**Background**

Anglers who fish from beaches want their bait well beyond casting distance, and many have no boat. A wholesaler that supplies tackle shops and sea-angling clubs wants a waterproof quadcopter drone that carries bait out over the sea, drops it and flies back. Its customers stand on wet sand with cold hands, and sooner or later they put the craft down in the water.

**Goals**

- Carry 2 kg of bait and sinker on a loop of cord up to 3 mm thick, and drop it on command.
- In short bursts, lift at least 1.25 times the loaded weight.
- Hover for 30 minutes without bait.
- Land on calm water, float upright, stay in radio contact and take off again. It must be easy to see on the water.
- Hold its place over a spot, and come home by itself if the link is lost.
- Show the pilot at dusk which way it points.
- Let the user change battery and propellers without tools. A propeller must not fit a motor that turns the wrong way.

**Constraints**

- 3,000 craft a year, at a factory cost of no more than 450 euros each with battery.
- At most 2.5 kg ready to fly, without bait.
- With the propellers off, it fits a carrying box of 420 x 420 x 250 mm inside.
- IP67, in salt water. The hull may reach 50 °C in the sun just before it is set on water at 15 °C.
- The battery stays under 100 Wh, so that it may travel in cabin baggage without the airline's approval.
- Without bait, it survives landings at 0.75 m/s on hard ground. A damaged landing part can be changed by the user's shop.

# The design

**What the bait and the battery limit ask**

1. **Loads.** At the brief's limits the craft weighs 2.5 + 2 = 4.5 kg, or 11 N a rotor. This design comes to 2.19 kg, so 4.19 kg or 41.1 N loaded, and 10.3 N a rotor. The burst needs 1.25 x 10.3 = 12.9 N. Half an hour from 100 Wh leaves 200 W for empty hover.

2. **Propellers of 305 mm.** At equal thrust, hover power falls as the diameter grows. Propellers of 254 mm would need about 200 x 305/254 = 240 W, which is 25 minutes. Propellers of 330 mm would save power, but drag torque grows with diameter: the 0.16 N m estimated for loaded hover would become 0.173, above the motor's rated 0.17. The motors stand 318 mm apart, and the blade tips pass with 13 mm between them.

3. **Direct drive.** A bought 740 rpm/V stator gives 60/(2π x 740) = 0.0129 N m an ampere. The controllers allow 18 A for ten seconds, or 0.23 N m, for an estimated 14.6 N a rotor. No gear is needed. Two 4 x 9 x 4 mm bearings guide the shaft, and shoulders in the base take the thrust. Under each 3 mm pod top, a 2 mm aluminium plate spreads the load of four M3 screws.

**Keeping the sea out**

4. **One hollow X in two shells.** Folding arms would pack smaller, but each needs a moving seal or a sealed cable joint. With the propellers off, a rigid hull measures 372 mm square and fits the box anyway. The shells are 2.2 mm ABS, the upper one orange. Twenty screws enter blind bosses from below, each with an O-ring. The estimated waterline lies 10 mm above the seam, so the seam needs a real seal: a silicone wedge drawn 1 mm into its seat.

5. **Motors that run wet.** Motors inside the hull would need four shaft seals at up to 8,400 rpm, and would heat the hull's air. These stand outside, with resin-dipped windings, coated magnets, stainless shafts, rubber-sealed bearings and drains in the base. At the motors, only still parts pass through the hull: screws with bonded washers and O-rings, and potted leads.

6. **A vent.** Air cooled from 50 to 15 °C in a closed hull loses 35/323 of its pressure, about 11 kPa, which would suck at every seal like a metre of water. A PTFE membrane in the hatch lets air through.

**Wet hands on the beach**

7. **Hatch on the diagonal.** The 132 x 48 x 42 mm pack lies along one pair of arms. It goes in nose first at 26 degrees through an opening 124 mm long, which keeps the gasket short. Four looped thumbscrews close the hatch. A skirt 12 mm deep stiffens it between them.

8. **A tower for the compass.** A low dome would put the compass about 38 mm above the battery. The tower puts it 75 mm above. The stray field of a pair of leads falls with the square of distance, so it is about a quarter. The tower also holds a second aerial, whose lower end is an estimated 50 mm above the water when the craft floats.

9. **Propellers on bayonets.** Press, turn by 45 degrees, release. A spring seats three lugs in 1 mm detents with 35 N. The two hands have lugs of different width and reach, so neither enters the other's hub.

10. **Nylon blades.** Carbon blades are stiffer, but 12,000 hand-laid propellers a year do not suit a 450 euro craft. Glass-filled nylon is moulded in one shot. Its root is 4 mm thick and its edges thin to 0.9 mm. The neck bears an estimated 31 MPa at full thrust.

**Holding and dropping the bait**

11. **A pin across a slot.** If a servo held a hook shut, it would carry the bait all the way out. Here a 5 mm stainless pin rests in the case on both sides of the slot, 10 N a side, and the servo only meets friction. The crank draws it 2 x 4.6 x sin 60° = 8.0 mm, which clears the slot by about 0.3 mm once the play at the crank is taken up. Friction is estimated at 17 N, or 0.085 N m with the yoke's drag, against 0.1 rated and 0.3 at stall. Above the pin, 3.3 mm is free for the cord.

**Landing**

12. **Four splayed legs.** Each is an 8 x 1 mm aluminium tube with a rubber foot. A landing at 0.85 m/s is estimated to put 200 N on a foot. With a 36 mm lever to the socket and a section modulus of 34 mm³, the tube bears 212 MPa in bending, against a yield of at least 240. Three screws free a damaged leg with its socket.

**Power, heat and leads**

13. **One controller in each arm.** Its lead to the motor stays short, and a 1.5 mm black aluminium spreader gives heat off to the air and walls of the arm. With the bait a controller stands an estimated 30 K over that air, so in a hull at 50 °C it reaches the 80 °C at which it cuts the throttle back. This is unsolved: the spreader must shed more heat, or the controller lose less. Motor and supply plugs are keyed. Clips hold the supply leads that pass the battery out of its way. Red lights in the front arms and green in the rear show the heading.

**Making**

- Shells, hatch, tower cap, vent cover, tray and release housing: injection moulded in ABS or PC-ABS, with draft and cored bosses. Propellers and leg sockets: moulded PA6-GF30. Crank: moulded acetal. Light windows: moulded polycarbonate.
- Seals, feet and lead grommets: moulded silicone or EPDM. The seam seal and hatch gasket are parted away from their sealing faces.
- Motor bases, bells, hubs, adapters and propeller caps: machined 6061 bar, anodised. Seats and threads on the bases and bells are masked.
- Magnet rings, shafts and release pin: turned stainless; the shafts are hardened and ground. Bayonet springs: wound stainless wire.
- Thumbscrews: metal injection moulded, with the thread cut afterwards.
- Backing plates and heat spreaders: flat blanks, so one die stroke makes each.
- Legs: sawn tube.
- Bought: battery, stators, magnets, bearings, servo, receiver, aerials, connectors, clips, inserts and screws. Circuit boards are made and coated to order.

**Assembly and service**

1. Set inserts, light windows and belly fittings in the lower shell, then the boards, clips and battery tray.
2. Build the motors, pressing each bell on last, and screw them to the upper shell. Pot the leads.
3. Fit the seam seal, plug in the motors while the upper shell is held above, and close the hull.
4. Add legs and release, then battery and hatch.
5. Press and twist on the propellers.

For a battery change, four thumbscrews, one strap and one plug come undone. The hatch's leads have slack to lay it on an arm. The release is cemented shut and is changed whole.

**Check against the brief**

- Bait of 2 kg: supported on both sides; the drop under load is to be tested. Cord of 3 mm: met, 3.3 mm free.
- Burst lift of 1.25: to be tested; estimated 4 x 14.6/41.1 = 1.42, for ten seconds only.
- Hover of 30 minutes: missed. 6.5 Ah x 15.2 V = 98.8 Wh, and at 200 W that is 29.6 minutes at best, with the pack run flat, and at the estimated 14 A it is 28. A landing reserve shortens it further. Half an hour allows 6.5 Ah / 0.5 h = 13 A before any reserve, so the craft needs larger propellers on longer arms, and stronger motors. The box leaves 48 mm, so 305 + 48 = 353 mm at most, which at equal mass would draw about 14 x 305/353 = 12.1 A, or 32 minutes with the pack run flat; whether that still covers a landing reserve and the heavier motors has to be worked out first.
- Battery under 100 Wh: met, 98.8 Wh.
- Floating, contact and take-off from water: to be tested. Visibility: orange upper hull, to be tested at sea.
- Holding place and coming home: sensors fitted; to be tested.
- Heading at dusk: to be tested.
- Tool-free changes and handed propellers: met. The long lugs reach 13.3 mm, against 12.9 in the other hub, and the wide ones span 32 degrees, against 28.5.
- Mass: met, 2.19 kg. Box: met, 372 x 372 x 213 mm.
- IP67, salt and sudden cooling: to be tested. The silicone seals are expected to keep only about 0.5 mm of squeeze after creep.
- Landing at 0.75 m/s: to be tested. Changeable legs: met.
- Cost: not costed; parts, moulds and assembly at 3,000 a year have to be priced against the 450 euros. The moulded nylon propellers serve it, and so does one light window used in five places.

What stays open: loaded hover uses 0.16 of the 0.17 N m rated torque. That is 6 % to spare on an estimate, so torque and winding temperature have to be measured with the bait, and the stronger motors sized by them. At an estimated 37 A, loaded hover empties the pack in about 10 minutes. The release hangs 12 mm above the ground. A lug lifts off its seat at (35 + 5.4) N x 8.4 mm = 0.34 N m of tilt, which an estimated 165 degrees a second of roll brings about in empty hover. Flight control must therefore hold roll and pitch combined to 100 degrees a second, since 100 on each would add up to 141; this limit isn't in the model yet, and must be set before the first flight. At full thrust that makes 0.34 x 100/165 x 8,400/5,100 = 0.34 N m, against (35 + 14.6) N x 8.4 mm = 0.42. A lug that a gust lifts all the same stays in its detent: the hub's bore, with 0.04 mm of play over 4 mm of height, lets it move by 0.04/4 x 22 = 0.2 mm of the 1 mm, and drive torque presses it away from the entry.

The model that follows does not have the larger propellers. The short hover endangers nobody: would you accept less than half an hour, or should the release wait for them?

design.py (build123d, millimetres) builds the pieces and their assembly, and ends with product, the parts list, where each made piece names the folder of its shop programs. Its other words: bodies: what moves as one, the first standing still; joins: how the copies of a body hold; joints: a tree, each at 0 in the pose drawn; loops: pins that close a linkage; cables: drawn only; order: each copy with the way it comes from, and how far; show: about six seconds of the product at work; along: threaded on before the wire is fixed; in_place: wound, tied or threaded where it sits; carries: the load of its use; yearly: how many are made in a year; spec: the ratings, loads, sizes and flows of such a product; turn: leaves its place by turning; drives: what moves each axis; tools: tool points with their payload; balances: it walks, flies, swims or balances. Part 1 of 3:

FILE: design.py
"""Waterproof fishing quadcopter: a sealed X hull, four wet-running outrunners with bayonet propellers, a hatch with a satellite tower, and a bait release."""
import math
from bisect import bisect
from collections import namedtuple
from functools import cache
from itertools import accumulate

from build123d import *


# The nose points to -y. In an arm's own frame x runs outward along it.
ARM_ANGLES = (-135, -45, 45, 135)  # front right, front left, rear left, rear right
HANDS = (1, -1, 1, -1)  # 1: anticlockwise from above
ARM = 225
DRAFT, EDGE = 0.7, 0.3  # degrees on moulded walls; chamfer on turned pieces
CORNER_R = 1  # inside corners between moulded walls
VOLTS, MOTOR_AMPS, FUSE_AMPS, SERVO_RATED = 15.2, 18, 20, 0.1

# Hull in plan, over the seam band
POD_R, WAIST, WAIST_R, TAPER, NECK_R = 27, 88.5, 140, 3.7, 8
WALL = 2.2
Z_SEAM, Z_BAND, Z_POD, Z_RIM = 105.5, 112.7, 131.5, 147.5
Z_BELLY = 62
DECK_IN, BELLY_IN, COLLAR_IN = 1.6, 2.2, 0.9  # how far the skins and the lower collar lie inside the band
# Skin rows: distance from the centre, height of the crest, fullness of the section
DECK = [(0, 160, 1.5), (50, 154, 1.8), (73, 146.5, 2), (95, 139, 2.2), (125, 132, 2.4), (160, 128, 2.6), (185, 127, 2.8), (205, 130, 3.4), (225, 130.8, 4.5)]
BELLY = [(0, 58, 1.3), (45, 61.5, 1.35), (75, 72, 1.7), (110, 81.5, 2.2), (150, 82, 2.7), (185, 78, 2.7), (203, 75, 2.5), (225, 72, 2.4)]
BELLY_FLAT = 45
POD_BOWL = [(24.8, 104.5), (24, 92), (21.6, 80), (17, 70.5), (9, 65), (0, 63.5)]
POD_TOP_R, POD_EDGE, POD_PLATE, POD_BLEND = 23.8, 4.5, 3, 6
DIMPLE_AT, DIMPLE_D, DIMPLE_Z = 95, 4.6, 136.5

# Stepped seam and hull screws
Z_REBATE, Z_COLLAR, BAND_WALL, BAND_LEAD_IN, TONGUE_IN = 110.5, 105.3, 1.4, 0.4, 4.2
Z_LEDGE, Z_LIP, LIP_OUT, LIP_IN = 106.5, 108, 2.5, 3.7  # the lip on the lower shell that the seal straddles
SEAL_WALL, SEAL_GRIP, SEAL_LEG, SEAL_SHOULDER, SEAL_ROOF, SEAL_TIP = 0.75, 0.1, 1.3, 0.6, 3.5, 0.8  # a wedge of 30 Shore A, drawn 1 into its seat; the shells give, and leave 0.65 to 0.9 (19 to 26 %), or 0.5 after creep
HULL_SCREWS = [(52.5, 52.5, 123, 18), (112, 20, 111, 13), (112, -20, 111, 13), (198, 0, 115, 11), (ARM, 0, 117, 11.4)]  # in each arm: x, y, height where the bosses meet, depth to which the upper one is cored
WELL_D, WELL_BORE, WELL_FLOOR, HULL_BOSS, PILOT_DEEP = 9.2, 6.2, 2.8, 8.4, 8  # the bosses meet on 32 mm2: 11 MPa at 0.35 N m
# Webs from the bosses to the walls: index of the screw, direction in the arm's frame, length
HULL_WEBS, WEB_T, WEB_DRAFT, WEB_SET_BACK, Z_WEB = [(0, 45, 14), (1, 73, 12), (3, 90, 18)], 1, 0.55, 0.5, 112
POD_WEBS = (-90, -30, 30, 90)  # in the lower shell only; the motor's backing plate fills the upper pod
SCREW_RING, RING_SEAT, RING_CORD, RING_GAP = 3, 5.4, 1, 0.8  # O-rings round hull and motor screws
PILOT_35, PILOT_29, PILOT_22, PILOT_19, CLEAR_3, CLOSE_3, CLEAR_2 = 2.8, 2.3, 1.75, 1.5, 3.4, 3.2, 2.4
INSERT_D, INSERT_L, INSERT_HOLE, INSERT_BOSS = 4, 5, 6.5, 7.6

# Hatch: octagons as (half width on the axes, half width on the diagonals, corner radius)
RIM, RECESS, HATCH = (73, 73, 28), (70.4, 70.4, 25.4), (70, 70, 25)
OPENING, HATCH_RIB = (55, 62, 11), (59, 66, 15)
GROOVE_W, Z_COAMING, SEAT_WALL, OPENING_BEVEL = 5, 145.6, 2, 1.2  # the hatch lies on a land; what water stands round the gasket stays in its groove when the hatch is lifted
SKIRT_PLAY, Z_SKIRT = 0.4, 134  # the hatch's stiff rim, which also leads it into the opening
KEY_AT, KEY_D, KEY_L, KEY_PLAY = (9.5, -65.5), 3, 3.5, 0.4  # a peg under the hatch's front; turned any other way it misses its pocket
CAP_KEY, CAP_KEY_PLAY = 4, 0.1  # clocks the cap, and so the compass
TOWER_AERIAL = (166, 196, 20, 0.2)  # from, to, arc, thickness; the craft floats at z = 116
Z_RIM_FOOT, Z_SEAT, Z_HATCH, Z_FLAT, Z_RIB = 142, 141, 146, 148, 144
HATCH_WALL, RIB_W = 2, 2
GASKET_WALL, GASKET_GRIP, GASKET_SHOULDER, GASKET_FLOOR, GASKET_TIP = 0.8, 0.2, 0.6, 4.3, 0.6  # a wedge of 30 Shore A, drawn 1.3 into its seat; hatch and seat give, and leave 0.7 to 1.15 (16 to 27 %) at 65 N a screw, or 0.5 after creep
CONE_EDGE, CONE_TOP = (70, 148.6), (25, 162.5)
TOWER_R, TOWER_TOP_R, Z_TOWER, TOWER_BORE, TOWER_RIDGE = 22.8, 22, 205.5, 16.5, 17.8
TOWER_CAP_R, TOWER_CAP_H, TOWER_NOTCH, TOWER_FOOT, Z_TOWER_FOOT = 20, 7.5, 13, 0.7, 166
SCOOP_FROM, SCOOP_R, SCOOP_MOUTH = 51, 13, 16.5
THUMB_AT, THUMB_COLLAR, THUMB_COLLAR_H, THUMB_NECK, THUMB_W, THUMB_H, THUMB_T, THUMB_L = 65, 9, 2.2, 6, 12.5, 14, 2, 7
THUMB_EYE, THUMB_EYE_Z, THUMB_RUNOUT = 5.4, 8.8, 1
VENT_PATCH = [(36, -12), (57, -23), (64, -18), (64, 18), (57, 23), (36, 12)]
VENT_SLOTS = [(40, 21), (44, 27), (48, 31), (52, 35), (56, 37), (60, 28)]  # distance from the centre, length
VENT_SLOT_W, VENT_T, VENT_RIM, MEMBRANE_T, VENT_GAP = 1.4, 1.5, 1.5, 0.2, 0.5
VENT_WINDOWS, VENT_WINDOW_W = [(42, 22), (46, 27), (50, 31), (54, 32), (58, 22)], 2.4  # in the hatch, behind the cover's bars: 315 mm2 of membrane breathe

# Motor 3509, heights from the pod's top
BASE_R, BASE_H, BASE_PILOT, BASE_PILOT_H, BASE_STEP, TUBE_TOP, TUBE_BORE = 20.5, 4.5, 12, 0.8, 14, 20.7, 7.5
MOTOR_HOLES = [(9.5, 45), (12.5, 135), (9.5, 225), (12.5, 315)]  # M3 on 19 and 25 mm spacings: radius, angle
BASE_VENTS, BASE_VENT_AT, BASE_VENT_D = (0, 90, 270), 11.5, 5
DRAINS, DRAIN_AT, DRAIN_D, DRAIN_H = (0, 45, 90, 135, 225, 270, 315), 22, 12, 2.3
GUTTER_W, GUTTER_H = 4, 1.4  # from under the lower bearing, through each vent, to an arch
LEAD_SLOT_W, LEAD_SLOT_END, LEAD_SLOT_R = 9, 11, 3
STATOR_D, STATOR_H, STATOR_Z, STATOR_BORE, STATOR_YOKE, TEETH, TOOTH_W, SHOE_T, COIL_END = 35, 9, 7, 12, 17, 12, 2.6, 1.2, 2.2
MAGNETS, MAGNET_T, MAGNET_ARC, COMB_H, COMB_SLOT = 14, 1.4, 20, 1.5, 6.8  # a comb on the bell spaces the magnets
BELL_D, RING_BORE, RING_Z, BELL_Z, BELL_SHOULDER, BELL_ROOF, BELL_TOP, BELL_BORE = 42, 38.4, 5.5, 18, 21.5, 21, 26, 36.2  # the ring's wall of 1.8 carries the magnets' flux
BELL_NOTCHES, NOTCH_W, NOTCH_AT, NOTCH_Z, WINDOW_W, WINDOW_AT = 12, 4, 19.5, 19, 7, 20
SHAFT_D, SHAFT_Z, SHAFT_TOP, SHAFT_PRESS = 4, 0.2, 29, 0.03  # the press fit alone holds the bell against the thrust
BEARING_D, BEARING_W, BEARING_SPLIT, SHIM_T = 9, 4, 5.6, 0.3  # bearing 684
BEARING_SEAT = BEARING_D - 0.01
BEARING_Z = (1.8, TUBE_TOP - BEARING_W)
CLIP_T, CLIP_GROOVE, CLIP_GROOVE_W = 0.4, 3.8, 0.5  # DIN 471
CLIP_GROOVE_Z = BEARING_Z[0] - SHIM_T - CLIP_GROOVE_W
GLUE_PLAY = 0.04
PLATE_D, PLATE_T, PLATE_HOLE = 35, 2, 9.5
SEAL_WASHER = (7.5, 3, 1)  # bonded seal M3: outside, bore of its lip, thickness

# Bayonet and propeller
HUB_D, HUB_TOP, HUB_BORE, HUB_SCREW_AT, HUB_SCREW_Z, HUB_CLEAR, HUB_COUNTERBORE = 30, 34.8, 18, 12.1, 32.6, 2.2, 4.1
HUB_CHAMFER = 0.4  # the bore's lower edge clears the radius at the root of the bell's spigot
LUGS = {1: (13.3, 27), -1: (12.7, 32)}  # by hand: radius and arc; long and narrow or short and wide, so that neither enters the other's hub
LUG_T, LUG_TOP, LUG_ROOT, LUG_CORNER, LUG_SEAT = 2, 30.4, 1.1, 1.6, 82
GUIDE_PLAY, TRACK_PLAY, DETENT_PLAY, ENTRY_PLAY = 0.04, (0.08, 0.1), (0.08, 0.2), (0.3, 0.2)  # in the bore; across a lug and at its tip
TWIST, DETENT, PUSH = 45, 1, 1.3
ADAPTER_D, SPIGOT_H, SPRING_BORE, SPRING_SEAT, SPRING_TOP = HUB_BORE - GUIDE_PLAY, 1, 7.4, 6.8, 35.6
# A seated lug has half a degree of backlash, and lifts at 0.34 N m of tilting moment: a roll of 165 deg/s in hover, or 135 deg/s with the bait
SPRING_D, SPRING_WIRE, SPRING_FREE, SPRING_COILS = 7, 1.1, 10.3, 3  # 35 N seat the lugs in their detents, and 56 N press them out; solid at 6.6, pressed to 7.2 at most
PROP_Z, ROOT_D, ROOT_T, PROP_PILOT, PROP_PILOT_H, PROP_HOLES = 36.5, 26.6, 4, 5, 1.5, 12
PILOT_D, PILOT_TOP = PROP_PILOT - 0.1, PROP_Z + 1.3
CAP_PILOT_H = 1  # it ends 0.6 under the floor of the cap's recess, which leaves room for the sprue's stub
PROP_CAP_T, PROP_CAP_EDGE, CSK_D = 2.5, 0.9, 6.8
# Blade rows: radius, leading edge, trailing edge, their heights over the root's underside, thickness, thickness of the edges, camber
BLADE = [(9, 9.4, -9.4, 2, 2, 3.8, 3.2, 0), (15, 7.9, -7.8, 2.1, 1.9, 3.8, 3, 0), (22, 8.3, -9.5, 2.5, 0.1, 3.7, 2.1, 0.2), (30, 9.2, -13.4, 3.1, -2.2, 3.5, 1.3, 0.6),
         (42, 10.3, -17.8, 3.6, -4.2, 3.2, 0.9, 0.9), (55, 11, -19.4, 3.7, -4.7, 2.9, 0.9, 1), (75, 11.2, -18.2, 3.5, -3, 2.5, 0.9, 0.9), (100, 11.2, -14.8, 3.3, -1, 2.1, 0.9, 0.7),
         (125, 10.7, -10.6, 3.2, 0.4, 1.7, 0.9, 0.5), (141, 9.3, -7.7, 3.2, 1.2, 1.5, 0.9, 0.3), (148, 6, -6.4, 3, 1.6, 1.3, 0.9, 0.2), (152.4, 1.2, -5.6, 2.6, 1.9, 1.1, 0.9, 0.1)]
BLADE_STATIONS = [*range(9, 142, 6), 145, 148, 150.5, 152.4]

# Motor lead
LEAD_AT, LEAD_BEND, Z_LEAD, Z_GROMMET, LEAD_D = 187, 7.5, 134.3, 126, 2.2
SLEEVE, SLEEVE_WALL, GROMMET_HOLE, GROMMET_FLANGE = (8.2, 3.6), 0.5, (10.6, 6), (12.2, 7.6)
GROMMET_WALL, GROMMET_SQUEEZE, GROMMET_BARB = 2.8, 0.3, 0.8

# Legs, measured along the leg from the sole
FOOT_AT, SPLAY, LEG_D, LEG_WALL, LEG_L = 159.3, 30, 8, 1, 90
FOOT_D, FOOT_H, FOOT_SOLE, FOOT_EDGE, FOOT_GRIP = 11, 17, 3, 1, 0.5
SOCKET_FROM, SOCKET_D, SOCKET_T, SOCKET_PLATE, Z_SOCKET = 81.5, 12, 2.5, (93, 120, 26), 86
SOCKET_SCREWS = [(97.5, 0), (110.5, -9.3), (110.5, 9.3)]

# Lights, boards and battery
LIGHT_AT, Z_LIGHT, LIGHT_HOLE, LIGHT_FLANGE, LIGHT_WALL, LIGHT_DEEP, THIN_BOARD, BOARD_T = 176, 82.6, (12, 6), (16, 10), 1.2, 3.1, 1, 1.6
LIGHT_PADS, LIGHT_CORNER = [(-5, -1.3), (-5, 1.3)], 2
ESC_AT, Z_ESC, ESC_SIZE, ESC_MIDDLE, ESC_CORNER, ESC_HOLES = 139, 95, (75, 24), (2.5, 0), 2, [(-20, 7.5), (6, -8)]
ESC_SUPPLY, ESC_MOTOR, ESC_SIGNAL, ESC_LIGHT = (-31, 4.6), (21.3, 0), (-31.5, -6.5), (-1.5, 8.3)
SPREADER, SPREADER_AT, SPREADER_WINDOW, SPREADER_T, PAD_T = (60, 24), (3.5, 0), (13, 6), 1.5, 0.5  # it keeps clear of the sockets' pins
Z_FC, FC_SIZE, FC_CORNER, FC_PITCH, FC_PLUG = 72.5, 42, 5, 30.5, (17.8, 5.2)
DAMPER = (4, 2.5, 6.5, 1.2)  # hole, bore, flange, flange thickness
DAMPER_SLEEVE = (2.8, 2.3, 3.1)  # outside, bore, length: the screw clamps the sleeve, not the rubber
DAMPER_FLANGE = (6, 0.5)  # the sleeve's foot bears on 24 mm2 of boss: 9.5 MPa at 0.1 N m
Z_DAMPER = Z_FC - (DAMPER_SLEEVE[2] - THIN_BOARD) / 2
Connector = namedtuple("Connector", "long wide high poles pitch contact hole deep plug")  # hole: in the board; deep: the socket's mouth; plug: how far that stands out
XT60, XT30, MR30 = Connector(15.6, 8.2, 15.5, 2, 7.2, 3.5, 4.5, 7.5, 8), Connector(10.2, 5.2, 10, 2, 5, 2, 1.8, 5, 7), Connector(13.5, 5.2, 8, 3, 3.5, 2, 1.9, 5, 7)
POWER_AT, Z_POWER, POWER_SIZE, POWER_CORNER, POWER_HOLES = (0, -55), 90, (60, 46), 3, (52, 38)
POWER_OUT = [[(-2.5, -19), (-7.5, -19)], [(2.5, -19), (7.5, -19)], [(17.5, -19), (12.5, -19)], [(-12.5, -19), (-17.5, -19)]]  # plus and minus, by arm
POWER_SOCKET, POWER_PLUG, POWER_SWITCH, WIRE_HOLE = (-10, 16), (24, 7.4), (9.2, 17), 2.15
GPS_D, Z_GPS, GPS_SCREWS = 38, 200.4, [(-13, 0), (13, 3)]  # turned half round, the board would not enter the tower
RADIO_AT, Z_RADIO, RADIO, RADIO_HOLES = (0, 52), 86, (34, 20, 10), 42
BATTERY, BATTERY_AT, Z_TRAY, TRAY_T, BATTERY_TILT = (132, 48, 42), 8, 81, 2, 26
TRAY_SCREWS, TRAY_WELL_D, TRAY_WELL_Z, TRAY_LIP, STRAP_W, STRAP_T = [(x, y) for x in (-48, 48) for y in (-13, 13)], 9.4, 76, 8, 20, 1.2
SUPPLY_CLIP, TETHER_CLIP, CLIP_BAND, CLIP_BEND, CLIP_HOLE, CLIP_LEG, CLIP_POST, CLIP_PILOT, TALL_CORE = 6, 4, (10, 1.2), 1, 4.4, 8, 7, 7.5, 14  # nylon P-clips by their bore, and their posts; the tallest is cored deeper
# Clips in the bay's frame: the cable's axis at the top of the post, and the direction to the screw
SUPPLY_CLIPS_AT = [(-62, -31.5, 99, -105), (62, -31.5, 99, -75), (-56, 34, 99, 140)]  # front right, rear left and rear right pair
TETHER_CLIPS_AT = [(-31, 33, 84, 90), (-5, 32, 150.5, 0)]  # the hatch's leads: in the hull, and under the hatch
STATUS_AT = (24.5, 0)  # the flight controller's light shows through the belly here
PORT_AT, PORT_HOLE, AERIAL_AT, AERIAL_HOLE = (-26, 26), 10.2, (-37, 12), 6.4
BUTTON_AT, BUTTON_HOLE, BUTTON_THREAD, BUTTON_L, BUTTON_LUGS, BUTTON_LUG_L = 36, 12.2, 12, 18, 5, 5

RELEASE, RELEASE_Y, CASE_W, CASE_WALL, LID_T = (36.2, 60.7, 50), -7.5, 23, 2, 2.5
SPRUE_RELIEF = (8, 0.8)  # across and deep: room in the lid for the stub of the belly's sprue
RELEASE_SCREWS = [(x, y) for x in (-15, 15) for y in (-3, 34)]
LINE_SLOT, LINE_SLOT_H, SLOT_DRAFT, GUIDE_END, GUIDE_D, PIN_X, PIN_Z = 5, 13, 0.8, 15, 5.2, 2, 7.2
GUIDE_LEAD_IN = 1.5  # a cone of 18 degrees, wider at its mouth than the pin's O-ring
PIN_D, PIN_TIP, PIN_HEAD, PIN_COLLAR, PIN_NECK, PIN_RING_AT, PIN_GROOVE, PIN_GROOVE_W, PIN_RING = 5, -4.9, 9, 1.5, 3, 4.5, 2.9, 2, (3, 1.5)
SERVO_AT, SERVO_Z, SERVO_EARS = (-1.5, 22.5), 28.7, (8.6, -19.2)
CRANK_R, CRANK_SWING, CRANK_PIN, CRANK_Z, CRANK_HUB, CRANK_PLAY = 4.6, 120, 3, 12.2, 7.8, 0.2
SPLINE_D, SPLINE_TEETH, SPLINE_L = 4.8, 21, 2.6
GLAND_HOLE, GLAND_L, GLAND_FLATS, NUT_PAD = 6.2, 12, 8, (7, 6)  # the gland is in line with the pin; a pad on the floor keeps its nut from turning
SERVO_LEAD_Z, LEAD_NOTCH, GUSSET_T, GUSSET_L = 42, (4.6, 6), 2, 13

UP = (Align.CENTER, Align.CENTER, Align.MIN)
DOWN = (Align.CENTER, Align.CENTER, Align.MAX)


def sin(angle):
    return math.sin(math.radians(angle))


def cos(angle):
    return math.cos(math.radians(angle))


def polar(radius, angle):
    return radius * cos(angle), radius * sin(angle)


def spot(place, *point):
    return tuple((place * Pos(*point)).position)


def grid(x, y):
    return [(i * x / 2, j * y / 2) for i in (-1, 1) for j in (-1, 1)]


def poles(kind):
    return [(k - (kind.poles - 1) / 2) * kind.pitch for k in range(kind.poles)]


def clip_screw(place, bore):
    """Where a P-clip's screw enters its post."""
    return spot(place, bore / 2 + CLIP_LEG, 0, 0)


SLOPE = sin(DRAFT) / cos(DRAFT)
FLIP = Rot(180, 0, 0)
ARMS = [Rot(0, 0, a) for a in ARM_ANGLES]
PODS = [arm * Pos(ARM, 0, Z_POD) for arm in ARMS]
BAY = ARMS[2]  # the battery lies along this diagonal
FOOT_Z = (FOOT_D / 2 - FOOT_EDGE) * sin(SPLAY) + FOOT_EDGE * (1 - cos(SPLAY))
LEG = Pos(FOOT_AT, 0, FOOT_Z) * Rot(0, -SPLAY, 0)
THUMBS = [polar(THUMB_AT, a) for a in range(0, 360, 90)]
MOUNTS = [polar(*hole) for hole in MOTOR_HOLES]
HUB_SCREWS = [polar(HUB_SCREW_AT, a) for a in range(0, 360, 120)]
PROP_SCREWS = [(k * PROP_HOLES / 2, 0) for k in (-1, 1)]
ESC_PHASES, ESC_POLES = ([(at[0], at[1] + y) for y in poles(kind)] for at, kind in ((ESC_MOTOR, MR30), (ESC_SUPPLY, XT30)))  # plus comes before minus
POWER = BAY * Pos(*POWER_AT, Z_POWER)
RECEIVER = BAY * Pos(*RADIO_AT, Z_RADIO)
BUTTON = ARMS[1] * Pos(BUTTON_AT, 0, Z_BELLY)
SUPPLY_CLIPS = [BAY * Pos(x, y, z) * Rot(0, 0, turn) for x, y, z, turn in SUPPLY_CLIPS_AT]
TETHER_CLIPS = [BAY * Pos(x, y, z) * Rot(0, 0, turn) * side for (x, y, z, turn), side in zip(TETHER_CLIPS_AT, (Rot(), FLIP))]
HULL_CLIPS = [*((place, SUPPLY_CLIP) for place in SUPPLY_CLIPS), (TETHER_CLIPS[0], TETHER_CLIP)]
YOKE_Y = SERVO_AT[1] - CRANK_R * sin(CRANK_SWING / 2)
YOKE_W = CRANK_PIN + CRANK_PLAY
STROKE = 2 * CRANK_R * sin(CRANK_SWING / 2)
MOTOR_SCREW_Z = -POD_PLATE - PLATE_T - SEAL_WASHER[2]


# ---------------------------------------------------------------- sketches and bodies that several pieces share

def profile(*points):
    """A half section in the XZ plane, from (radius, height) points."""
    return Face(Wire.make_polygon([(r, 0, z) for r, z in points]))


def post(d, at, start, end):
    """A round boss or core pin of diameter d at height start, which widens with the draft toward end."""
    way = Plane((*at[:2], start), z_dir=(0, 0, math.copysign(1, end - start)))
    return Solid.make_cone(d / 2, d / 2 + abs(end - start) * SLOPE, abs(end - start), way)


def pin(d, at, start, end):
    return Solid.make_cylinder(d / 2, abs(end - start), Plane((*at[:2], min(start, end))))


def stack(*levels):
    """A body through (outline, height) levels, straight from each to the next."""
    return Solid.make_loft([face.outer_wire().moved(Pos(0, 0, z)) for face, z in levels], ruled=True)


def in_arms(*solids):
    return [s.moved(arm) for arm in ARMS for s in solids]


def octagon(size, grow=0):
    axis, diagonal, radius = (v + grow for v in size)
    short = diagonal / cos(45) - axis
    with BuildSketch() as shape:
        Polygon(*[spot(Rot(0, 0, a), axis, y)[:2] for a in range(0, 360, 90) for y in (-short, short)], align=None)
        fillet(shape.vertices(), radius)
    return shape.face()


def stadium(size, at=(0, 0), grow=0, angle=0):
    with BuildSketch() as shape:
        with Locations(at):
            SlotOverall(size[0] + 2 * grow, size[1] + 2 * grow, rotation=angle)
    return shape.face()


def panel(size, radius, at=(0, 0), grow=0):
    with BuildSketch() as shape:
        with Locations(at):
            RectangleRounded(size[0] + 2 * grow, size[1] + 2 * grow, radius + grow)
    return shape.face()


def toward(angle):
    return Vector(-sin(angle), -cos(angle))


def flank(inset, pod_r):
    """One side of an arm in plan: the centres of the waist's arc and of the neck's, and the angle at which the neck meets the pod."""
    waist = Vector(1, 1) * (WAIST + WAIST_R) * cos(45)
    along, inward = toward(TAPER - 90), toward(TAPER)
    start = waist + inward * (WAIST_R - NECK_R) - Vector(ARM, 0)
    neck = start - along * (start.dot(along) + math.sqrt((pod_r + inset + NECK_R) ** 2 - start.dot(inward) ** 2))
    return waist, neck + Vector(ARM, 0), math.degrees(math.atan2(neck.X, neck.Y))


def outline(inset):
    """The hull in plan, in an arm's frame, so far inside the seam band."""
    waist, neck, end = flank(inset, POD_R - inset)
    a, b, c = (waist + toward(t) * (WAIST_R + inset) for t in (90 - TAPER, 45, TAPER))
    d, e, f = (neck + toward(t) * (NECK_R + inset) for t in (TAPER, (TAPER + end) / 2, end))
    side = [Edge.make_line(c, d), Edge.make_three_point_arc(d, e, f)]
    pod = Edge.make_three_point_arc(f, (ARM + POD_R - inset, 0), (f.X, -f.Y))
    edges = [Edge.make_three_point_arc(a, b, c), *side, pod, *(k.mirror(Plane.XZ) for k in side)]
    return Face(Wire([k.moved(Rot(0, 0, turn)) for turn in range(0, 360, 90) for k in edges]))


def smooth(rows, x, column):
    """The value at x on a smooth curve through the rows."""
    k = min(max(bisect([r[0] for r in rows], x) - 1, 0), len(rows) - 2)
    a, b = rows[k], rows[k + 1]
    near = [(rows[max(i - 1, 0)], rows[min(i + 1, len(rows) - 1)]) for i in (k, k + 1)]
    p, q = ((v[column] - u[column]) / (v[0] - u[0]) * (b[0] - a[0]) for u, v in near)
    t = min((x - a[0]) / (b[0] - a[0]), 1)
    return (1 + 2 * t) * (1 - t) ** 2 * a[column] + t * (1 - t) ** 2 * p + t * t * (3 - 2 * t) * b[column] + t * t * (t - 1) * q


def rib(foot, way, rows, z0, flat):
    """Points of the skin from foot, square to the outline, to the arm's crest or to the flat round the centre."""
    span = -foot.Y / way.Y
    full, fine = smooth(rows, foot.X + span * way.X, 2), []
    lean = 0.6 / full ** 1.6
    for k in range(121):
        run = span * (k / 120) ** 2
        p = foot + way * run
        far = sum(max(p.X * cos(a) + p.Y * sin(a), 0) ** 16 for a in (-45, 0, 45, 90)) ** (1 / 16)  # an octagon with round corners
        left = sum(max(d, 1e-6) ** -2 for d in (far - flat, p.X, p.Y)) ** -0.5
        rise = (math.sqrt(lean ** 2 + 1 - (left / (left + run)) ** full) - lean) / (math.hypot(lean, 1) - lean)
        fine.append(p + Vector(0, 0, z0 + (smooth(rows, far, 1) - z0) * rise))
    run = [0, *accumulate((b - a).length for a, b in zip(fine, fine[1:]))]
    spots = [(bisect(run, s := run[-1] * k / 16) - 1, s) for k in range(1, 16)]
    return [fine[0], *(fine[i] + (fine[i + 1] - fine[i]) * ((s - run[i]) / (run[i + 1] - run[i])) for i, s in spots), fine[-1]]


def skin(rows, z0, inset, flat, wall=0):
    """One arm of a shell, from the centre out, as a solid that stands on z0, lofted through ribs; with wall, the room inside it."""
    waist, neck, end = flank(inset, POD_R - inset - 0.8)
    stations = [(waist, WAIST_R, 45 + (TAPER - 45) * k / 12) for k in range(12)]
    stations += [(waist + toward(TAPER) * (WAIST_R - NECK_R) * (1 - k / 6) + (neck - waist) * (k / 6), NECK_R, TAPER) for k in range(6)]
    stations += [(neck, NECK_R, TAPER + (end - TAPER) * k / 4) for k in range(5)]
    ribs = [rib(centre + toward(a) * (r + inset), toward(a), rows, z0, flat) for centre, r, a in stations]
    if wall:
        before = [[Vector(p.Y, p.X, p.Z) for p in ribs[1]], *ribs[:-2], [p - toward(end - 90) for p in ribs[-1]]]
        after = [*ribs[1:], [p + toward(end - 90) for p in ribs[-1]]]
        inward, inner = math.copysign(wall, rows[0][1] - z0), []
        for row, a, b, station in zip(ribs, before, after, stations):
            across = [q - p for p, q in zip(row, row[2:])] + [Vector(0, -1, 0)]
            inner.append([row[0] + toward(station[2]) * wall] + [p + (q - o).cross(v).normalized() * inward for p, o, q, v in zip(row[1:], a[1:], b[1:], across)])
        ribs = inner
    curves = [Edge.make_spline(row, parameters=list(range(len(row)))) for row in ribs]
    patch = Shell.make_loft([Wire([c]) for c in curves]).face()
    faces = [patch]
    for row, curve in ((ribs[0], curves[0]), (ribs[-1], curves[-1])):
        heel = Vector(row[-1].X, 0, z0)
        faces.append(Face(Wire([curve, Edge.make_line(row[-1], heel), Edge.make_line(heel, row[0])])))
    faces += [f.mirror(Plane.XZ) for f in faces]
    floor = Face(Wire([e for f in faces for e in f.edges() if abs(e.center().Z - z0) < 1e-3]))
    return Solid(Shell([*faces, floor])).fix()


def quarter(*solids):
    """What of these belongs to one arm."""
    sector = Solid.extrude(Face(Wire.make_polygon([(0, 0), (2 * ARM, -2 * ARM), (2 * ARM, 2 * ARM)])), (0, 0, ARM))
    return [part for s in solids for part in (s & sector).solids()]


def whole(part):
    """Four arms from one, joined at the waists."""
    joint = lambda f: f.geom_type == GeomType.PLANE and all(abs(v.X - abs(v.Y)) < 1e-3 for v in f.vertices()) and abs(f.normal_at().Z) < 1e-3
    open_arm = Compound([f for f in part.faces() if not joint(f)])
    return Solid(Shell([f for a in ARM_ANGLES for f in open_arm.rotate(Axis.Z, a, transform=True).faces()])).clean()


def pod_top(wall, top):
    with BuildPart() as pod:
        revolve(profile((0, Z_REBATE - 1), (POD_R - DECK_IN - wall, Z_REBATE - 1), (POD_TOP_R - wall, top), (0, top)), Axis.Z)
        fillet(pod.edges().group_by(Axis.Z)[-1], POD_EDGE - wall)
    return pod.part.moved(Pos(ARM, 0))


def pod_bowl(wall):
    rim, low = POD_BOWL[0], POD_BOWL[-1]
    with BuildPart() as bowl:
        with BuildSketch(Plane.XZ):
            with BuildLine():
                side = Spline([(r * (1 - wall / rim[0]), rim[1] + (z - rim[1]) * (1 - wall / (rim[1] - low[1]))) for r, z in POD_BOWL], tangents=[(-0.04, -1), (-1, 0)])
                Polyline(side @ 1, (0, rim[1]), side @ 0)
            make_face()
        revolve(axis=Axis.Z)
    return bowl.part.moved(Pos(ARM, 0))


def pod_creases(body):
    """The edges along which an arm runs into its pod."""
    return [e for e in body.edges().filter_by(GeomType.BSPLINE) if e.bounding_box().min.X > ARM - POD_R - NECK_R and abs((e @ 0.5).Y) > 0.01]


# ---------------------------------------------------------------- hull

def screw_sites():
    """The hull screws of one arm, with the one in the waist on each side."""
    x, y, *rest = HULL_SCREWS[0]
    return [*HULL_SCREWS, (x, -y, *rest)]


def web(at, angle, length, start, end):
    """A thin wall from a boss outward, whose edge lies at height start and which thickens toward end."""
    edge, root = WEB_T / 2, WEB_T / 2 + abs(end - start) * sin(WEB_DRAFT)
    section = Face(Wire.make_polygon([(0, -edge, start), (0, edge, start), (0, root, end), (0, -root, end)]))
    return Solid.extrude(section, (length, 0, 0)).moved(Pos(*at[:2]) * Rot(0, 0, angle))


def hull_webs(start, end):
    """On both sides of one arm"""
    return [web((HULL_SCREWS[k][0], side * HULL_SCREWS[k][1]), side * angle, length, start, end) for k, angle, length in HULL_WEBS for side in (1, -1)]


def upper_webs():
    """They are stepped round the lower shell's bosses"""
    with BuildPart() as webs:
        add(hull_webs(Z_WEB, Z_RIM))
        add([post(WELL_D + 2 * WEB_SET_BACK, s, s[2] + WEB_SET_BACK, Z_SEAM) for s in screw_sites()], mode=Mode.SUBTRACT)
    return webs.part


def lower_webs():
    """They end under the lip"""
    with BuildPart() as webs:
        add(hull_webs(Z_LEDGE - WEB_SET_BACK, Z_BELLY) + [web((ARM, 0), a, POD_R, Z_LEDGE - WEB_SET_BACK, Z_BELLY) for a in POD_WEBS])
        extrude(outline(LIP_OUT), Z_LEDGE, dir=(0, 0, 1), mode=Mode.INTERSECT)
    return webs.part


def web_roots(room):
    """The edges along which the pod's webs meet its bowl"""
    edges = room.faces().filter_by(GeomType.REVOLUTION).edges().filter_by(GeomType.BSPLINE)
    return [e for e in edges if e.bounding_box().min.X > ARM - WALL and e.bounding_box().size.Z > POD_R]


def arm_thumbs():
    return [polar(THUMB_AT, a) for a in (-45, 45)]


@cache
def upper_body():
    """One arm of the upper shell as it looks from outside."""
    with BuildPart() as body:
        add(skin(DECK, Z_REBATE - 0.5, DECK_IN, RIM[0]))
        add(pod_top(0, Z_POD))
        fillet(pod_creases(body), POD_BLEND)
        add(quarter(stack((outline(0), Z_SEAM), (outline(0.12), Z_BAND - 0.8), (outline(0.8), Z_BAND)),
                    stack((octagon(RIM, 0.5), Z_RIM_FOOT), (octagon(RIM), Z_RIM - 0.7), (octagon(RIM, -0.9), Z_RIM + 0.3))))
        split(bisect_by=Plane.XY.offset(Z_RIM), keep=Keep.BOTTOM)
        add(stack((octagon(RECESS), Z_HATCH), (octagon(RECESS, 0.15), Z_RIM + 1)), mode=Mode.SUBTRACT)
        add(stack((octagon(HATCH_RIB, GROOVE_W / 2 - 0.1), Z_SEAT), (octagon(HATCH_RIB, GROOVE_W / 2), Z_HATCH)).moved(BAY), mode=Mode.SUBTRACT)
        add(quarter(stack((octagon(HATCH_RIB, 0.1 - GROOVE_W / 2), Z_SEAT), (octagon(HATCH_RIB, -GROOVE_W / 2), Z_COAMING)).moved(BAY)))
        sunk = [pin(INSERT_D, at, Z_HATCH, Z_HATCH - INSERT_HOLE) for at in arm_thumbs()]
        sunk += [post(DIMPLE_D, (DIMPLE_AT, 0), DIMPLE_Z, Z_RIM), pin(BASE_PILOT + 0.2, (ARM, 0), Z_POD - BASE_PILOT_H - 0.1, Z_POD)]
        sunk += [stack(*[(stadium(GROMMET_FLANGE, (LEAD_AT, 0), g, 90), Z_GROMMET + h) for g, h in ((0.1, 0), (0.3, 4))])]
        add(sunk, mode=Mode.SUBTRACT)
    return body.part


@cache
def upper_room():
    """The inside of one arm of the upper shell"""
    under = Z_POD - POD_PLATE
    with BuildPart() as room:
        add(skin(DECK, Z_REBATE - 0.5, DECK_IN, RIM[0], WALL))
        add(pod_top(WALL, under))
        add(quarter(stack((outline(BAND_WALL - BAND_LEAD_IN), Z_SEAM), (outline(BAND_WALL - 0.07), Z_SEAM + 2 * BAND_LEAD_IN), (outline(BAND_WALL), Z_REBATE))))
        add(stack((octagon(RECESS, 5), Z_HATCH - WALL), (octagon(RECESS, 5), Z_TOWER)).moved(BAY), mode=Mode.SUBTRACT)
        add(stack(*[(octagon(HATCH_RIB, GROOVE_W / 2 + SEAT_WALL + g), z) for g, z in ((-0.2, Z_SEAT - SEAT_WALL), (0, Z_HATCH))]).moved(BAY), mode=Mode.SUBTRACT)
        bosses = [post(INSERT_BOSS, at, Z_HATCH - INSERT_HOLE - 1.6, Z_RIM) for at in arm_thumbs()]
        bosses += [post(HULL_BOSS, s, s[2], Z_RIM) for s in screw_sites()] + [post(DIMPLE_D + 4, (DIMPLE_AT, 0), DIMPLE_Z - 2, Z_RIM)]
        bosses += [stack(*[(stadium(GROMMET_FLANGE, (LEAD_AT, 0), g, 90), Z_GROMMET + h) for g, h in ((1.2, -GROMMET_WALL), (1.4, 5))])]
        add(bosses, mode=Mode.SUBTRACT)
        add(upper_webs(), mode=Mode.SUBTRACT)
        holes = quarter(*[pin(PILOT_29, s, s[2], s[2] + PILOT_DEEP) for s in screw_sites()], *[post(PILOT_29 - 0.4, s, s[2] + s[3], s[2] + PILOT_DEEP) for s in screw_sites()])
        holes += quarter(stack((octagon(OPENING, OPENING_BEVEL), Z_SEAT - SEAT_WALL), (octagon(OPENING, 0.1), Z_SEAT - SEAT_WALL + OPENING_BEVEL), (octagon(OPENING), Z_COAMING)).moved(BAY))
        holes += [pin(d, (ARM + x, y), under, top) for x, y in MOUNTS for d, top in ((CLEAR_3, Z_POD), (RING_SEAT, under + RING_GAP))]
        add([*holes, stack(*[(stadium(GROMMET_HOLE, (LEAD_AT, 0), 0, 90), Z_GROMMET + h) for h in (-GROMMET_WALL, 0)])])
    return room.part


def key_boss():
    return post(KEY_D + 4, KEY_AT, Z_HATCH - KEY_L - KEY_PLAY - SEAT_WALL, Z_HATCH - 1)


def key_pocket():
    return post(KEY_D + 2 * KEY_PLAY, KEY_AT, Z_HATCH - KEY_L - KEY_PLAY, Z_HATCH)


@cache
def make_upper_shell():
    with BuildPart() as arm:
        add(upper_body())
        add(upper_room(), mode=Mode.SUBTRACT)
    with BuildPart() as shell:
        add(whole(arm.part))
        add(key_boss())
        add(key_pocket(), mode=Mode.SUBTRACT)
    return shell.part


def socket_pocket(grow, top):
    inner, outer, wide = SOCKET_PLATE
    size, at = (outer - inner + 2, wide), ((inner + outer) / 2 + 0.8, 0)
    return stack((panel(size, 3, at, grow + 0.3), top - 16), (panel(size, 3, at, grow), top))


@cache
def lower_body():
    """One arm of the lower shell as it looks from outside, up to its collar."""
    with BuildPart() as body:
        add(skin(BELLY, POD_BOWL[0][1], BELLY_IN, BELLY_FLAT))
        add(pod_bowl(0))
        fillet(pod_creases(body), POD_BLEND)
        add(quarter(stack((outline(COLLAR_IN + 0.3), Z_COLLAR - 2), (outline(COLLAR_IN), Z_COLLAR))))
        split(bisect_by=Plane.XY.offset(Z_BELLY), keep=Keep.TOP)
    return body.part


def arm_pockets():
    """Screw wells, leg pocket and light hole of one arm, open to the underside"""
    pockets = [post(WELL_BORE, s, s[2] - WELL_FLOOR, Z_BELLY - 1) for s in screw_sites()] + [socket_pocket(0.2, Z_SOCKET)]
    pockets += [pin(INSERT_D, at, Z_SOCKET, Z_SOCKET + INSERT_HOLE) for at in SOCKET_SCREWS]
    return [*pockets, stack((stadium(LIGHT_HOLE, (LIGHT_AT, 0), 0.15), Z_LIGHT - 10), (stadium(LIGHT_HOLE, (LIGHT_AT, 0)), Z_LIGHT))]


def belly_holes():
    holes = [pin(INSERT_D, at, Z_BELLY, Z_BELLY + INSERT_HOLE) for at in RELEASE_SCREWS]
    holes += [pin(d, at, Z_BELLY, Z_BELLY + WALL) for d, at in ((PORT_HOLE, PORT_AT), (AERIAL_HOLE, AERIAL_AT), (BUTTON_HOLE, spot(BUTTON, 0, 0, 0)))]
    return [*holes, stack(*[(stadium(LIGHT_HOLE, STATUS_AT, 0, 90), z) for z in (Z_BELLY, Z_BELLY + WALL)])]


@cache
def floor_bosses():
    """The bosses that carry boards, clips, tray and release; they end within the wall"""
    small = [(spot(arm, ESC_AT + x, y), Z_ESC) for arm in ARMS for x, y in ESC_HOLES]
    small += [(spot(POWER, *at), Z_POWER) for at in grid(*POWER_HOLES)]
    small += [(spot(RECEIVER, k * RADIO_HOLES / 2, 0), Z_RADIO) for k in (-1, 1)]
    sites = [(5, PILOT_22, at, top, 7) for at, top in small] + [(6.4, PILOT_29, spot(BAY, *at), TRAY_WELL_Z, 9) for at in TRAY_SCREWS]
    sites += [(DAMPER_FLANGE[0], PILOT_22, at, Z_DAMPER - DAMPER_FLANGE[1], 6.5) for at in grid(FC_PITCH, FC_PITCH)]
    sites += [(CLIP_POST, PILOT_35, clip_screw(place, bore), place.position.Z, CLIP_PILOT) for place, bore in HULL_CLIPS]
    tall = clip_screw(TETHER_CLIPS[0], TETHER_CLIP)
    with BuildPart() as bosses:
        add([post(d, at, top, Z_BELLY + WALL / 2) for d, _, at, top, _ in sites])
        add([post(INSERT_BOSS, at, Z_BELLY + INSERT_HOLE + 1.8, Z_BELLY + WALL / 2) for at in RELEASE_SCREWS])
        add(whole(skin(BELLY, POD_BOWL[0][1], BELLY_IN, BELLY_FLAT, WALL / 2)), mode=Mode.INTERSECT)
        add([pin(d, at, top, top - deep) for _, d, at, top, deep in sites] + in_arms(socket_pocket(WALL / 2, Z_SOCKET + WALL / 2)), mode=Mode.SUBTRACT)
        add(post(PILOT_35 - 0.4, tall, tall[2] - TALL_CORE, tall[2] - CLIP_PILOT), mode=Mode.SUBTRACT)
    return bosses.part


@cache
def lower_room():
    """All that lies inside and above one arm of the lower shell"""
    with BuildPart() as above:
        add(stack(*[(outline(-5), z) for z in (Z_COLLAR, Z_RIM)]))
        add([stack((outline(BAND_WALL + 0.1), Z_COLLAR), (outline(BAND_WALL + 0.2), Z_LEDGE)), stack((outline(LIP_OUT), Z_LEDGE), (outline(LIP_OUT), Z_LIP))], mode=Mode.SUBTRACT)
        add([stack((outline(TONGUE_IN + 0.1), Z_COLLAR - 1.5), (outline(TONGUE_IN), Z_LEDGE)), stack((outline(LIP_IN), Z_LEDGE), (outline(LIP_IN), Z_REBATE))])
    with BuildPart() as room:
        add(skin(BELLY, POD_BOWL[0][1], BELLY_IN, BELLY_FLAT, WALL))
        add(pod_bowl(WALL))
        split(bisect_by=Plane.XY.offset(Z_BELLY + WALL), keep=Keep.TOP)
        add(quarter(above.part))
        bosses = [post(WELL_D, s, s[2], Z_BELLY) for s in screw_sites()] + [socket_pocket(WALL, Z_SOCKET + WALL)]
        bosses += [post(INSERT_BOSS + 1, at, Z_SOCKET + INSERT_HOLE + 1.8, Z_SOCKET + 1) for at in SOCKET_SCREWS]
        bosses += [stack(*[(panel(LIGHT_FLANGE, LIGHT_CORNER, (LIGHT_AT, 0), g), Z_LIGHT + h) for g, h in ((0.8, -6), (0.6, 0))])]
        add(bosses, mode=Mode.SUBTRACT)
        add(lower_webs(), mode=Mode.SUBTRACT)
        fillet(web_roots(room), CORNER_R)
        holes = quarter(*[pin(d, s, s[2], s[2] - deep) for s in screw_sites() for d, deep in ((CLOSE_3, WELL_FLOOR), (RING_SEAT, RING_GAP))])
        add([*holes, stack(*[(panel(LIGHT_FLANGE, LIGHT_CORNER, (LIGHT_AT, 0), g), Z_LIGHT + h) for g, h in ((0.2, 0), (0.3, 4))])])
    return room.part


@cache
def make_lower_shell():
    with BuildPart() as arm:
        add(lower_body())
        add(quarter(stack((outline(COLLAR_IN), Z_COLLAR), (outline(COLLAR_IN), Z_POD))))
        add(lower_room(), mode=Mode.SUBTRACT)
        add(arm_pockets(), mode=Mode.SUBTRACT)
    with BuildPart() as shell:
        add(whole(arm.part))
        add(floor_bosses())
        add(belly_holes(), mode=Mode.SUBTRACT)
    return shell.part


def make_seam_seal():
    """A channel that grips the lower shell's lip, under a tall wedge that follows the shells as they give; z = 0 is the lip's edge"""
    middle = (LIP_OUT + LIP_IN) / 2
    with BuildPart() as seal:
        for inset, tip, mode in ((LIP_OUT - SEAL_WALL, middle - SEAL_TIP / 2, Mode.ADD), (LIP_IN + SEAL_WALL, middle + SEAL_TIP / 2, Mode.SUBTRACT)):
            add(stack((outline(inset), -SEAL_LEG), (outline(inset), SEAL_SHOULDER), (outline(tip), SEAL_ROOF)), mode=mode)
        extrude(outline(LIP_OUT + SEAL_GRIP) - outline(LIP_IN - SEAL_GRIP), SEAL_LEG, dir=(0, 0, -1), mode=Mode.SUBTRACT)
    return seal.part


def make_light_window():
    with BuildPart() as window:
        extrude(panel(LIGHT_FLANGE, LIGHT_CORNER), LIGHT_WALL)
        extrude(stadium(LIGHT_HOLE, grow=-0.05), -LIGHT_DEEP, taper=1)
        extrude(stadium(LIGHT_HOLE, grow=-LIGHT_WALL).moved(Pos(0, 0, LIGHT_WALL)), -LIGHT_DEEP, taper=1, mode=Mode.SUBTRACT)
    return window.part


def make_lead_grommet():
    with BuildPart() as grommet:
        extrude(stadium(GROMMET_FLANGE), 1.3)
        chamfer(grommet.edges().group_by(Axis.Z)[-1], 0.5)
        steps = ((GROMMET_SQUEEZE, 0), (GROMMET_SQUEEZE, -GROMMET_WALL), (GROMMET_BARB, -GROMMET_WALL - 0.3), (-0.3, -4.6))
        add(stack(*[(stadium(GROMMET_HOLE, grow=grow), z) for grow, z in steps]))
        extrude(stadium(SLEEVE), 5, both=True, mode=Mode.SUBTRACT)
    return grommet.part


def make_lead_sleeve():
    """It rises from the grommet and arches over into the motor's base."""
    top = Z_LEAD - Z_GROMMET
    with BuildPart() as sleeve:
        with BuildLine(Plane.XZ):
            Line((0, -5), (0, top - LEAD_BEND))
            RadiusArc((0, top - LEAD_BEND), (LEAD_BEND, top), LEAD_BEND)
            Line((LEAD_BEND, top), (ARM - LEAD_AT - BASE_R + 3, top))
        with BuildSketch(Plane.XY.offset(-5)):
            SlotOverall(*SLEEVE, rotation=90)
            SlotOverall(*(v - 2 * SLEEVE_WALL for v in SLEEVE), rotation=90, mode=Mode.SUBTRACT)
        sweep()
    return sleeve.part


# ---------------------------------------------------------------- hatch

def cone_z(r):
    return CONE_EDGE[1] + (CONE_EDGE[0] - r) * (CONE_TOP[1] - CONE_EDGE[1]) / (CONE_EDGE[0] - CONE_TOP[0])


def ceiling(r):
    """The height of the cone's underside."""
    return cone_z(r) - HATCH_WALL - 0.1


def tower_bore(z):
    """The radius inside the tower."""
    low, high = CONE_TOP[1] + 1, Z_TOWER - HATCH_WALL
    return TOWER_R - HATCH_WALL + (TOWER_TOP_R - TOWER_R) * (z - low) / (high - low)


def cone_layer(low, high):
    """A layer that lies on the hatch's cone."""
    inner, outer = CONE_TOP[0], RIM[0] + 5
    return Solid.revolve(profile((inner, cone_z(inner) + low), (outer, cone_z(outer) + low), (outer, cone_z(outer) + high), (inner, cone_z(inner) + high)), 360, Axis.Z).moved(Rot(0, 0, 180))


def scoop(grow):
    with BuildSketch() as shape:
        with Locations((SCOOP_FROM + SCOOP_R, 0)):
            Circle(SCOOP_R + grow)
        with Locations((RIM[0] + 8, 0)):
            Circle(SCOOP_MOUTH + grow)
        with BuildLine():
            lean = math.degrees(math.asin((SCOOP_MOUTH - SCOOP_R) / (RIM[0] + 8 - SCOOP_FROM - SCOOP_R)))
            side = [(x - (r + grow) * sin(lean), (r + grow) * cos(lean)) for x, r in ((SCOOP_FROM + SCOOP_R, SCOOP_R), (RIM[0] + 8, SCOOP_MOUTH))]
            Polyline(*[(x, -y) for x, y in side], *side[::-1], close=True)
        make_face()
    return shape.face()


def scoops(grow, floor, radius=0):
    with BuildPart() as hollow:
        add(stack((scoop(grow), floor), (scoop(grow + 2), floor + 16)))
        if radius:
            fillet(hollow.edges().group_by(Axis.Z)[0], radius)
    return [hollow.part.moved(Rot(0, 0, a)) for a in range(0, 360, 90)]

@cache
def hatch_body():
    edge, foot = RIM[0] + 3, TOWER_R + TOWER_FOOT
    with BuildPart() as body:
        revolve(profile((0, Z_HATCH), (edge, Z_HATCH), (edge, cone_z(edge)), CONE_TOP, (foot + 0.1, CONE_TOP[1] + 0.8), (foot, Z_TOWER_FOOT), (TOWER_R, Z_TOWER_FOOT + TOWER_FOOT),
                        (TOWER_TOP_R, Z_TOWER - 0.8), (TOWER_TOP_R - 0.8, Z_TOWER), (TOWER_RIDGE, Z_TOWER), (TOWER_RIDGE, Z_TOWER + 2), (0, Z_TOWER + 2)), Axis.Z)
        fillet(body.edges().filter_by_position(Axis.Z, CONE_TOP[1] + 0.7, CONE_TOP[1] + 0.9), CORNER_R)
        add(stack((octagon(HATCH), Z_HATCH), (octagon(HATCH, -1), Z_TOWER + 5)), mode=Mode.INTERSECT)
        add(scoops(0, Z_FLAT, CORNER_R), mode=Mode.SUBTRACT)
        with Locations((0, -TOWER_RIDGE, Z_TOWER)):
            Box(CAP_KEY, 2 * CAP_KEY, 2, align=UP, mode=Mode.SUBTRACT)
    return body.part


def hatch_key():
    return post(KEY_D, KEY_AT, Z_HATCH - KEY_L, Z_HATCH)


def hatch_rib():
    with BuildPart() as ring:
        extrude(octagon(HATCH_RIB, RIB_W / 2).moved(Pos(0, 0, Z_RIB)), Z_HATCH - Z_RIB)
        extrude(octagon(HATCH_RIB, -RIB_W / 2).moved(Pos(0, 0, Z_RIB)), Z_HATCH - Z_RIB, mode=Mode.SUBTRACT)
    return ring.part


def hatch_skirt():
    """A deep rim inside the gasket, which carries its load from the diagonals to the thumbscrews"""
    outer, inner, top = -SKIRT_PLAY, -SKIRT_PLAY - HATCH_WALL, CONE_TOP[1]
    with BuildPart() as skirt:
        add(stack((octagon(OPENING, outer - 0.6), Z_SKIRT), (octagon(OPENING, outer - 0.1), Z_SKIRT + 1), (octagon(OPENING, outer + 0.15), top)))
        add(stack((octagon(OPENING, inner + 0.1), Z_SKIRT), (octagon(OPENING, inner - 0.15), top)), mode=Mode.SUBTRACT)
    return skirt.part


@cache
def hatch_fittings():
    """What hangs under the hatch; it ends within the wall"""
    with BuildPart() as fittings:
        add([hatch_skirt(), post(CLIP_POST, clip_screw(TETHER_CLIPS[1], TETHER_CLIP), TETHER_CLIPS[1].position.Z, CONE_TOP[1] + 5)])
        add([cone_layer(-HATCH_WALL / 2, 20), *scoops(HATCH_WALL / 2, Z_FLAT - HATCH_WALL / 2)], mode=Mode.SUBTRACT)
        add([hatch_rib(), hatch_key()])
        add(pin(PILOT_35, clip_screw(TETHER_CLIPS[1], TETHER_CLIP), TETHER_CLIPS[1].position.Z, TETHER_CLIPS[1].position.Z + CLIP_PILOT), mode=Mode.SUBTRACT)
    return fittings.part


@cache
def hatch_room():
    bore, edge = TOWER_R - HATCH_WALL, RIM[0] - 3
    with BuildPart() as room:
        revolve(profile((0, Z_HATCH), (edge, Z_HATCH), (edge, ceiling(edge)), (bore + 1.5, ceiling(bore + 1.5)), (bore, CONE_TOP[1] + 1), (TOWER_TOP_R - HATCH_WALL, Z_TOWER - HATCH_WALL),
                        (TOWER_BORE + 0.1, Z_TOWER - HATCH_WALL), (TOWER_BORE, Z_TOWER + 2), (0, Z_TOWER + 2)), Axis.Z)
        add(stack((octagon(HATCH_RIB, -RIB_W / 2), Z_HATCH), (octagon(HATCH_RIB, -RIB_W), Z_TOWER + 5)), mode=Mode.INTERSECT)
        add(scoops(HATCH_WALL, Z_HATCH), mode=Mode.SUBTRACT)
    return room.part


def hatch_holes():
    windows = [stack(*[(stadium((length, VENT_WINDOW_W), (at, 0), grow, 90), cone_z(at) + h) for grow, h in ((-0.05, -4), (0.05, 2))]).moved(BAY) for at, length in VENT_WINDOWS]
    return [pin(CLEAR_3, at, Z_HATCH, Z_FLAT) for at in THUMBS] + windows


def hatch_corners(shape):
    """The edges under the hatch where skirt, rib and scoops meet the cone, and where the skirt meets the scoops"""
    def corner(point):
        r, (aside, out) = math.hypot(point.X, point.Y), sorted((abs(point.X), abs(point.Y)))
        on_cone = r > SCOOP_FROM - 2 * HATCH_WALL and abs(point.Z - ceiling(r)) < 0.01
        on_skirt = abs(out - OPENING[0] + SKIRT_PLAY + HATCH_WALL / 2) < HATCH_WALL / 2 + 0.2
        under_flat, up_scoop = abs(point.Z - Z_HATCH) < 0.01, aside > SCOOP_R / 2 and Z_FLAT + 0.2 < point.Z < ceiling(r)
        return on_cone or (on_skirt and aside < SCOOP_R and (under_flat or up_scoop))
    return [e for e in shape.edges() if corner(e @ 0.5)]


def make_hatch():
    with BuildPart() as hatch:
        add(hatch_body())
        add(hatch_room(), mode=Mode.SUBTRACT)
        add(hatch_fittings())
        fillet(hatch_corners(hatch), CORNER_R)
        add(hatch_holes(), mode=Mode.SUBTRACT)
    return hatch.part


def make_hatch_gasket():
    """A channel that grips the hatch's rib, over a tall wedge; z = 0 is the rib's edge"""
    half, lips = RIB_W / 2, Z_HATCH - Z_RIB - 0.2
    with BuildPart() as gasket:
        for side, mode in ((1, Mode.ADD), (-1, Mode.SUBTRACT)):
            add(stack(*[(octagon(HATCH_RIB, side * grow), z) for grow, z in ((GASKET_TIP / 2, -GASKET_FLOOR), (half + GASKET_WALL, -GASKET_SHOULDER), (half + GASKET_WALL, lips))]), mode=mode)
        extrude(octagon(HATCH_RIB, half - GASKET_GRIP) - octagon(HATCH_RIB, GASKET_GRIP - half), lips, dir=(0, 0, 1), mode=Mode.SUBTRACT)
    return gasket.part


def make_tower_cap():
    roof, foot = TOWER_CAP_H - HATCH_WALL, Z_GPS + BOARD_T - Z_TOWER
    with BuildPart() as cap:
        Cone(TOWER_CAP_R + 0.3, TOWER_CAP_R - 0.3, TOWER_CAP_H, align=UP)
        fillet(cap.edges().group_by(Axis.Z)[-1], 2)
        with PolarLocations(TOWER_CAP_R + 0.5, 4):
            with Locations(Location((0, 0, 1.5), (0, -22, 0))):
                Box(4, TOWER_NOTCH, 10, align=(Align.MIN, Align.CENTER, Align.MIN), mode=Mode.SUBTRACT)
        revolve(profile((0, 0), (TOWER_RIDGE + 0.1, 0), (TOWER_RIDGE + 0.1, 2.2), (TOWER_BORE + 0.3, roof - 1), (TOWER_BORE - 0.7, roof), (0, roof)), Axis.Z, mode=Mode.SUBTRACT)
        add(stack(*[(panel((CAP_KEY - 2 * CAP_KEY_PLAY, 1.8), 0.3, (0, -TOWER_RIDGE), grow), z) for grow, z in ((0, CAP_KEY_PLAY), (0.05, roof - 0.5))]))
        add([post(4.6, at, foot, roof + 0.5) for at in GPS_SCREWS])
        add([pin(PILOT_22, at, foot, roof) for at in GPS_SCREWS], mode=Mode.SUBTRACT)
    return cap.part


def make_tower_aerial():
    """A foil dipole, stuck to the tower's wall"""
    low, high, arc, thick = TOWER_AERIAL
    with BuildPart() as aerial:
        revolve(profile((tower_bore(low), low), (tower_bore(high), high), (tower_bore(high) - thick, high), (tower_bore(low) - thick, low)), Axis.Z, arc)
    return aerial.part


def vent_outline(inset=0):
    with BuildSketch(Plane.XY.offset(Z_HATCH)) as shape:
        Polygon(*VENT_PATCH, align=None)
        fillet(shape.vertices(), 4)
        if inset:
            offset(amount=-inset)
    return shape.sketch


def make_vent_membrane():
    with BuildPart() as membrane:
        extrude(vent_outline(VENT_RIM + 0.1), 20)
        add(cone_layer(0, MEMBRANE_T), mode=Mode.INTERSECT)
    return membrane.part


def make_vent_cover():
    with BuildPart() as recess:
        extrude(vent_outline(VENT_RIM), 20)
        add(cone_layer(-1, MEMBRANE_T + VENT_GAP), mode=Mode.INTERSECT)
    with BuildPart() as cover:
        extrude(vent_outline(), 20)
        with BuildSketch(Plane.XY.offset(Z_HATCH)):
            for at, length in VENT_SLOTS:
                with Locations((at, 0)):
                    SlotOverall(length, VENT_SLOT_W, rotation=90)
        extrude(amount=20, mode=Mode.SUBTRACT)
        add(cone_layer(0, MEMBRANE_T + VENT_GAP + VENT_T), mode=Mode.INTERSECT)
        add(recess.part, mode=Mode.SUBTRACT)
    return cover.part


def make_thumbscrew():
    with BuildPart() as screw:
        with BuildSketch(Plane.XZ) as loop:
            with BuildLine():
                Polyline((-THUMB_W / 2, THUMB_H - 1.8), (-THUMB_NECK / 2, 1), (THUMB_NECK / 2, 1), (THUMB_W / 2, THUMB_H - 1.8))
                ThreePointArc((THUMB_W / 2, THUMB_H - 1.8), (0, THUMB_H), (-THUMB_W / 2, THUMB_H - 1.8))
            make_face()
            fillet(loop.vertices().group_by(Axis.Y)[-1], 1)
            with Locations((0, THUMB_EYE_Z)):
                Circle(THUMB_EYE / 2, mode=Mode.SUBTRACT)
        extrude(amount=THUMB_T / 2, both=True)
        revolve(profile((0, -THUMB_L), (1.15, -THUMB_L), (1.5, 0.35 - THUMB_L), (1.5, 0), (THUMB_COLLAR / 2, 0), (THUMB_COLLAR / 2, THUMB_COLLAR_H - 0.9), (THUMB_NECK / 2, THUMB_COLLAR_H), (0, THUMB_COLLAR_H + 0.1)), Axis.Z)
    return screw.part


# ---------------------------------------------------------------- motor, bayonet and propeller; z = 0 is the pod's top

def make_motor_base():
    tube, seat, low = (STATOR_BORE - GLUE_PLAY) / 2, BEARING_SEAT / 2, BEARING_Z[0] + BEARING_W
    with BuildPart() as base:
        revolve(profile((seat + EDGE, -BASE_PILOT_H), (BASE_PILOT / 2, -BASE_PILOT_H), (BASE_PILOT / 2, 0), (BASE_R, 0), (BASE_R, BASE_H - EDGE), (BASE_R - EDGE, BASE_H), (BASE_STEP / 2, BASE_H),
                        (BASE_STEP / 2, STATOR_Z), (tube, STATOR_Z), (tube, TUBE_TOP - EDGE), (tube - EDGE, TUBE_TOP), (seat + EDGE, TUBE_TOP), (seat, TUBE_TOP - EDGE), (seat, BEARING_Z[1]),
                        (TUBE_BORE / 2, BEARING_Z[1]), (TUBE_BORE / 2, low), (seat, low), (seat, EDGE - BASE_PILOT_H)), Axis.Z)
        with BuildSketch():
            with Locations(*MOUNTS):
                Circle(1.5)
            with Locations(*[polar(BASE_VENT_AT, a) for a in BASE_VENTS]):
                Circle(BASE_VENT_D / 2)
            with Locations((-BASE_R, 0)):
                RectangleRounded(2 * (BASE_R - LEAD_SLOT_END), LEAD_SLOT_W, LEAD_SLOT_R)
        extrude(amount=BASE_H, mode=Mode.SUBTRACT)
        with Locations(*[polar(DRAIN_AT, a) for a in DRAINS]):
            Cylinder(DRAIN_D / 2, DRAIN_H, align=UP, mode=Mode.SUBTRACT)
        with BuildSketch(Plane.XY.offset(GUTTER_H)):
            for a in BASE_VENTS:
                with Locations(polar(DRAIN_AT / 2, a)):
                    Rectangle(DRAIN_AT, GUTTER_W, rotation=a)
        extrude(amount=-GUTTER_H - BASE_PILOT_H, mode=Mode.SUBTRACT)
    return base.part
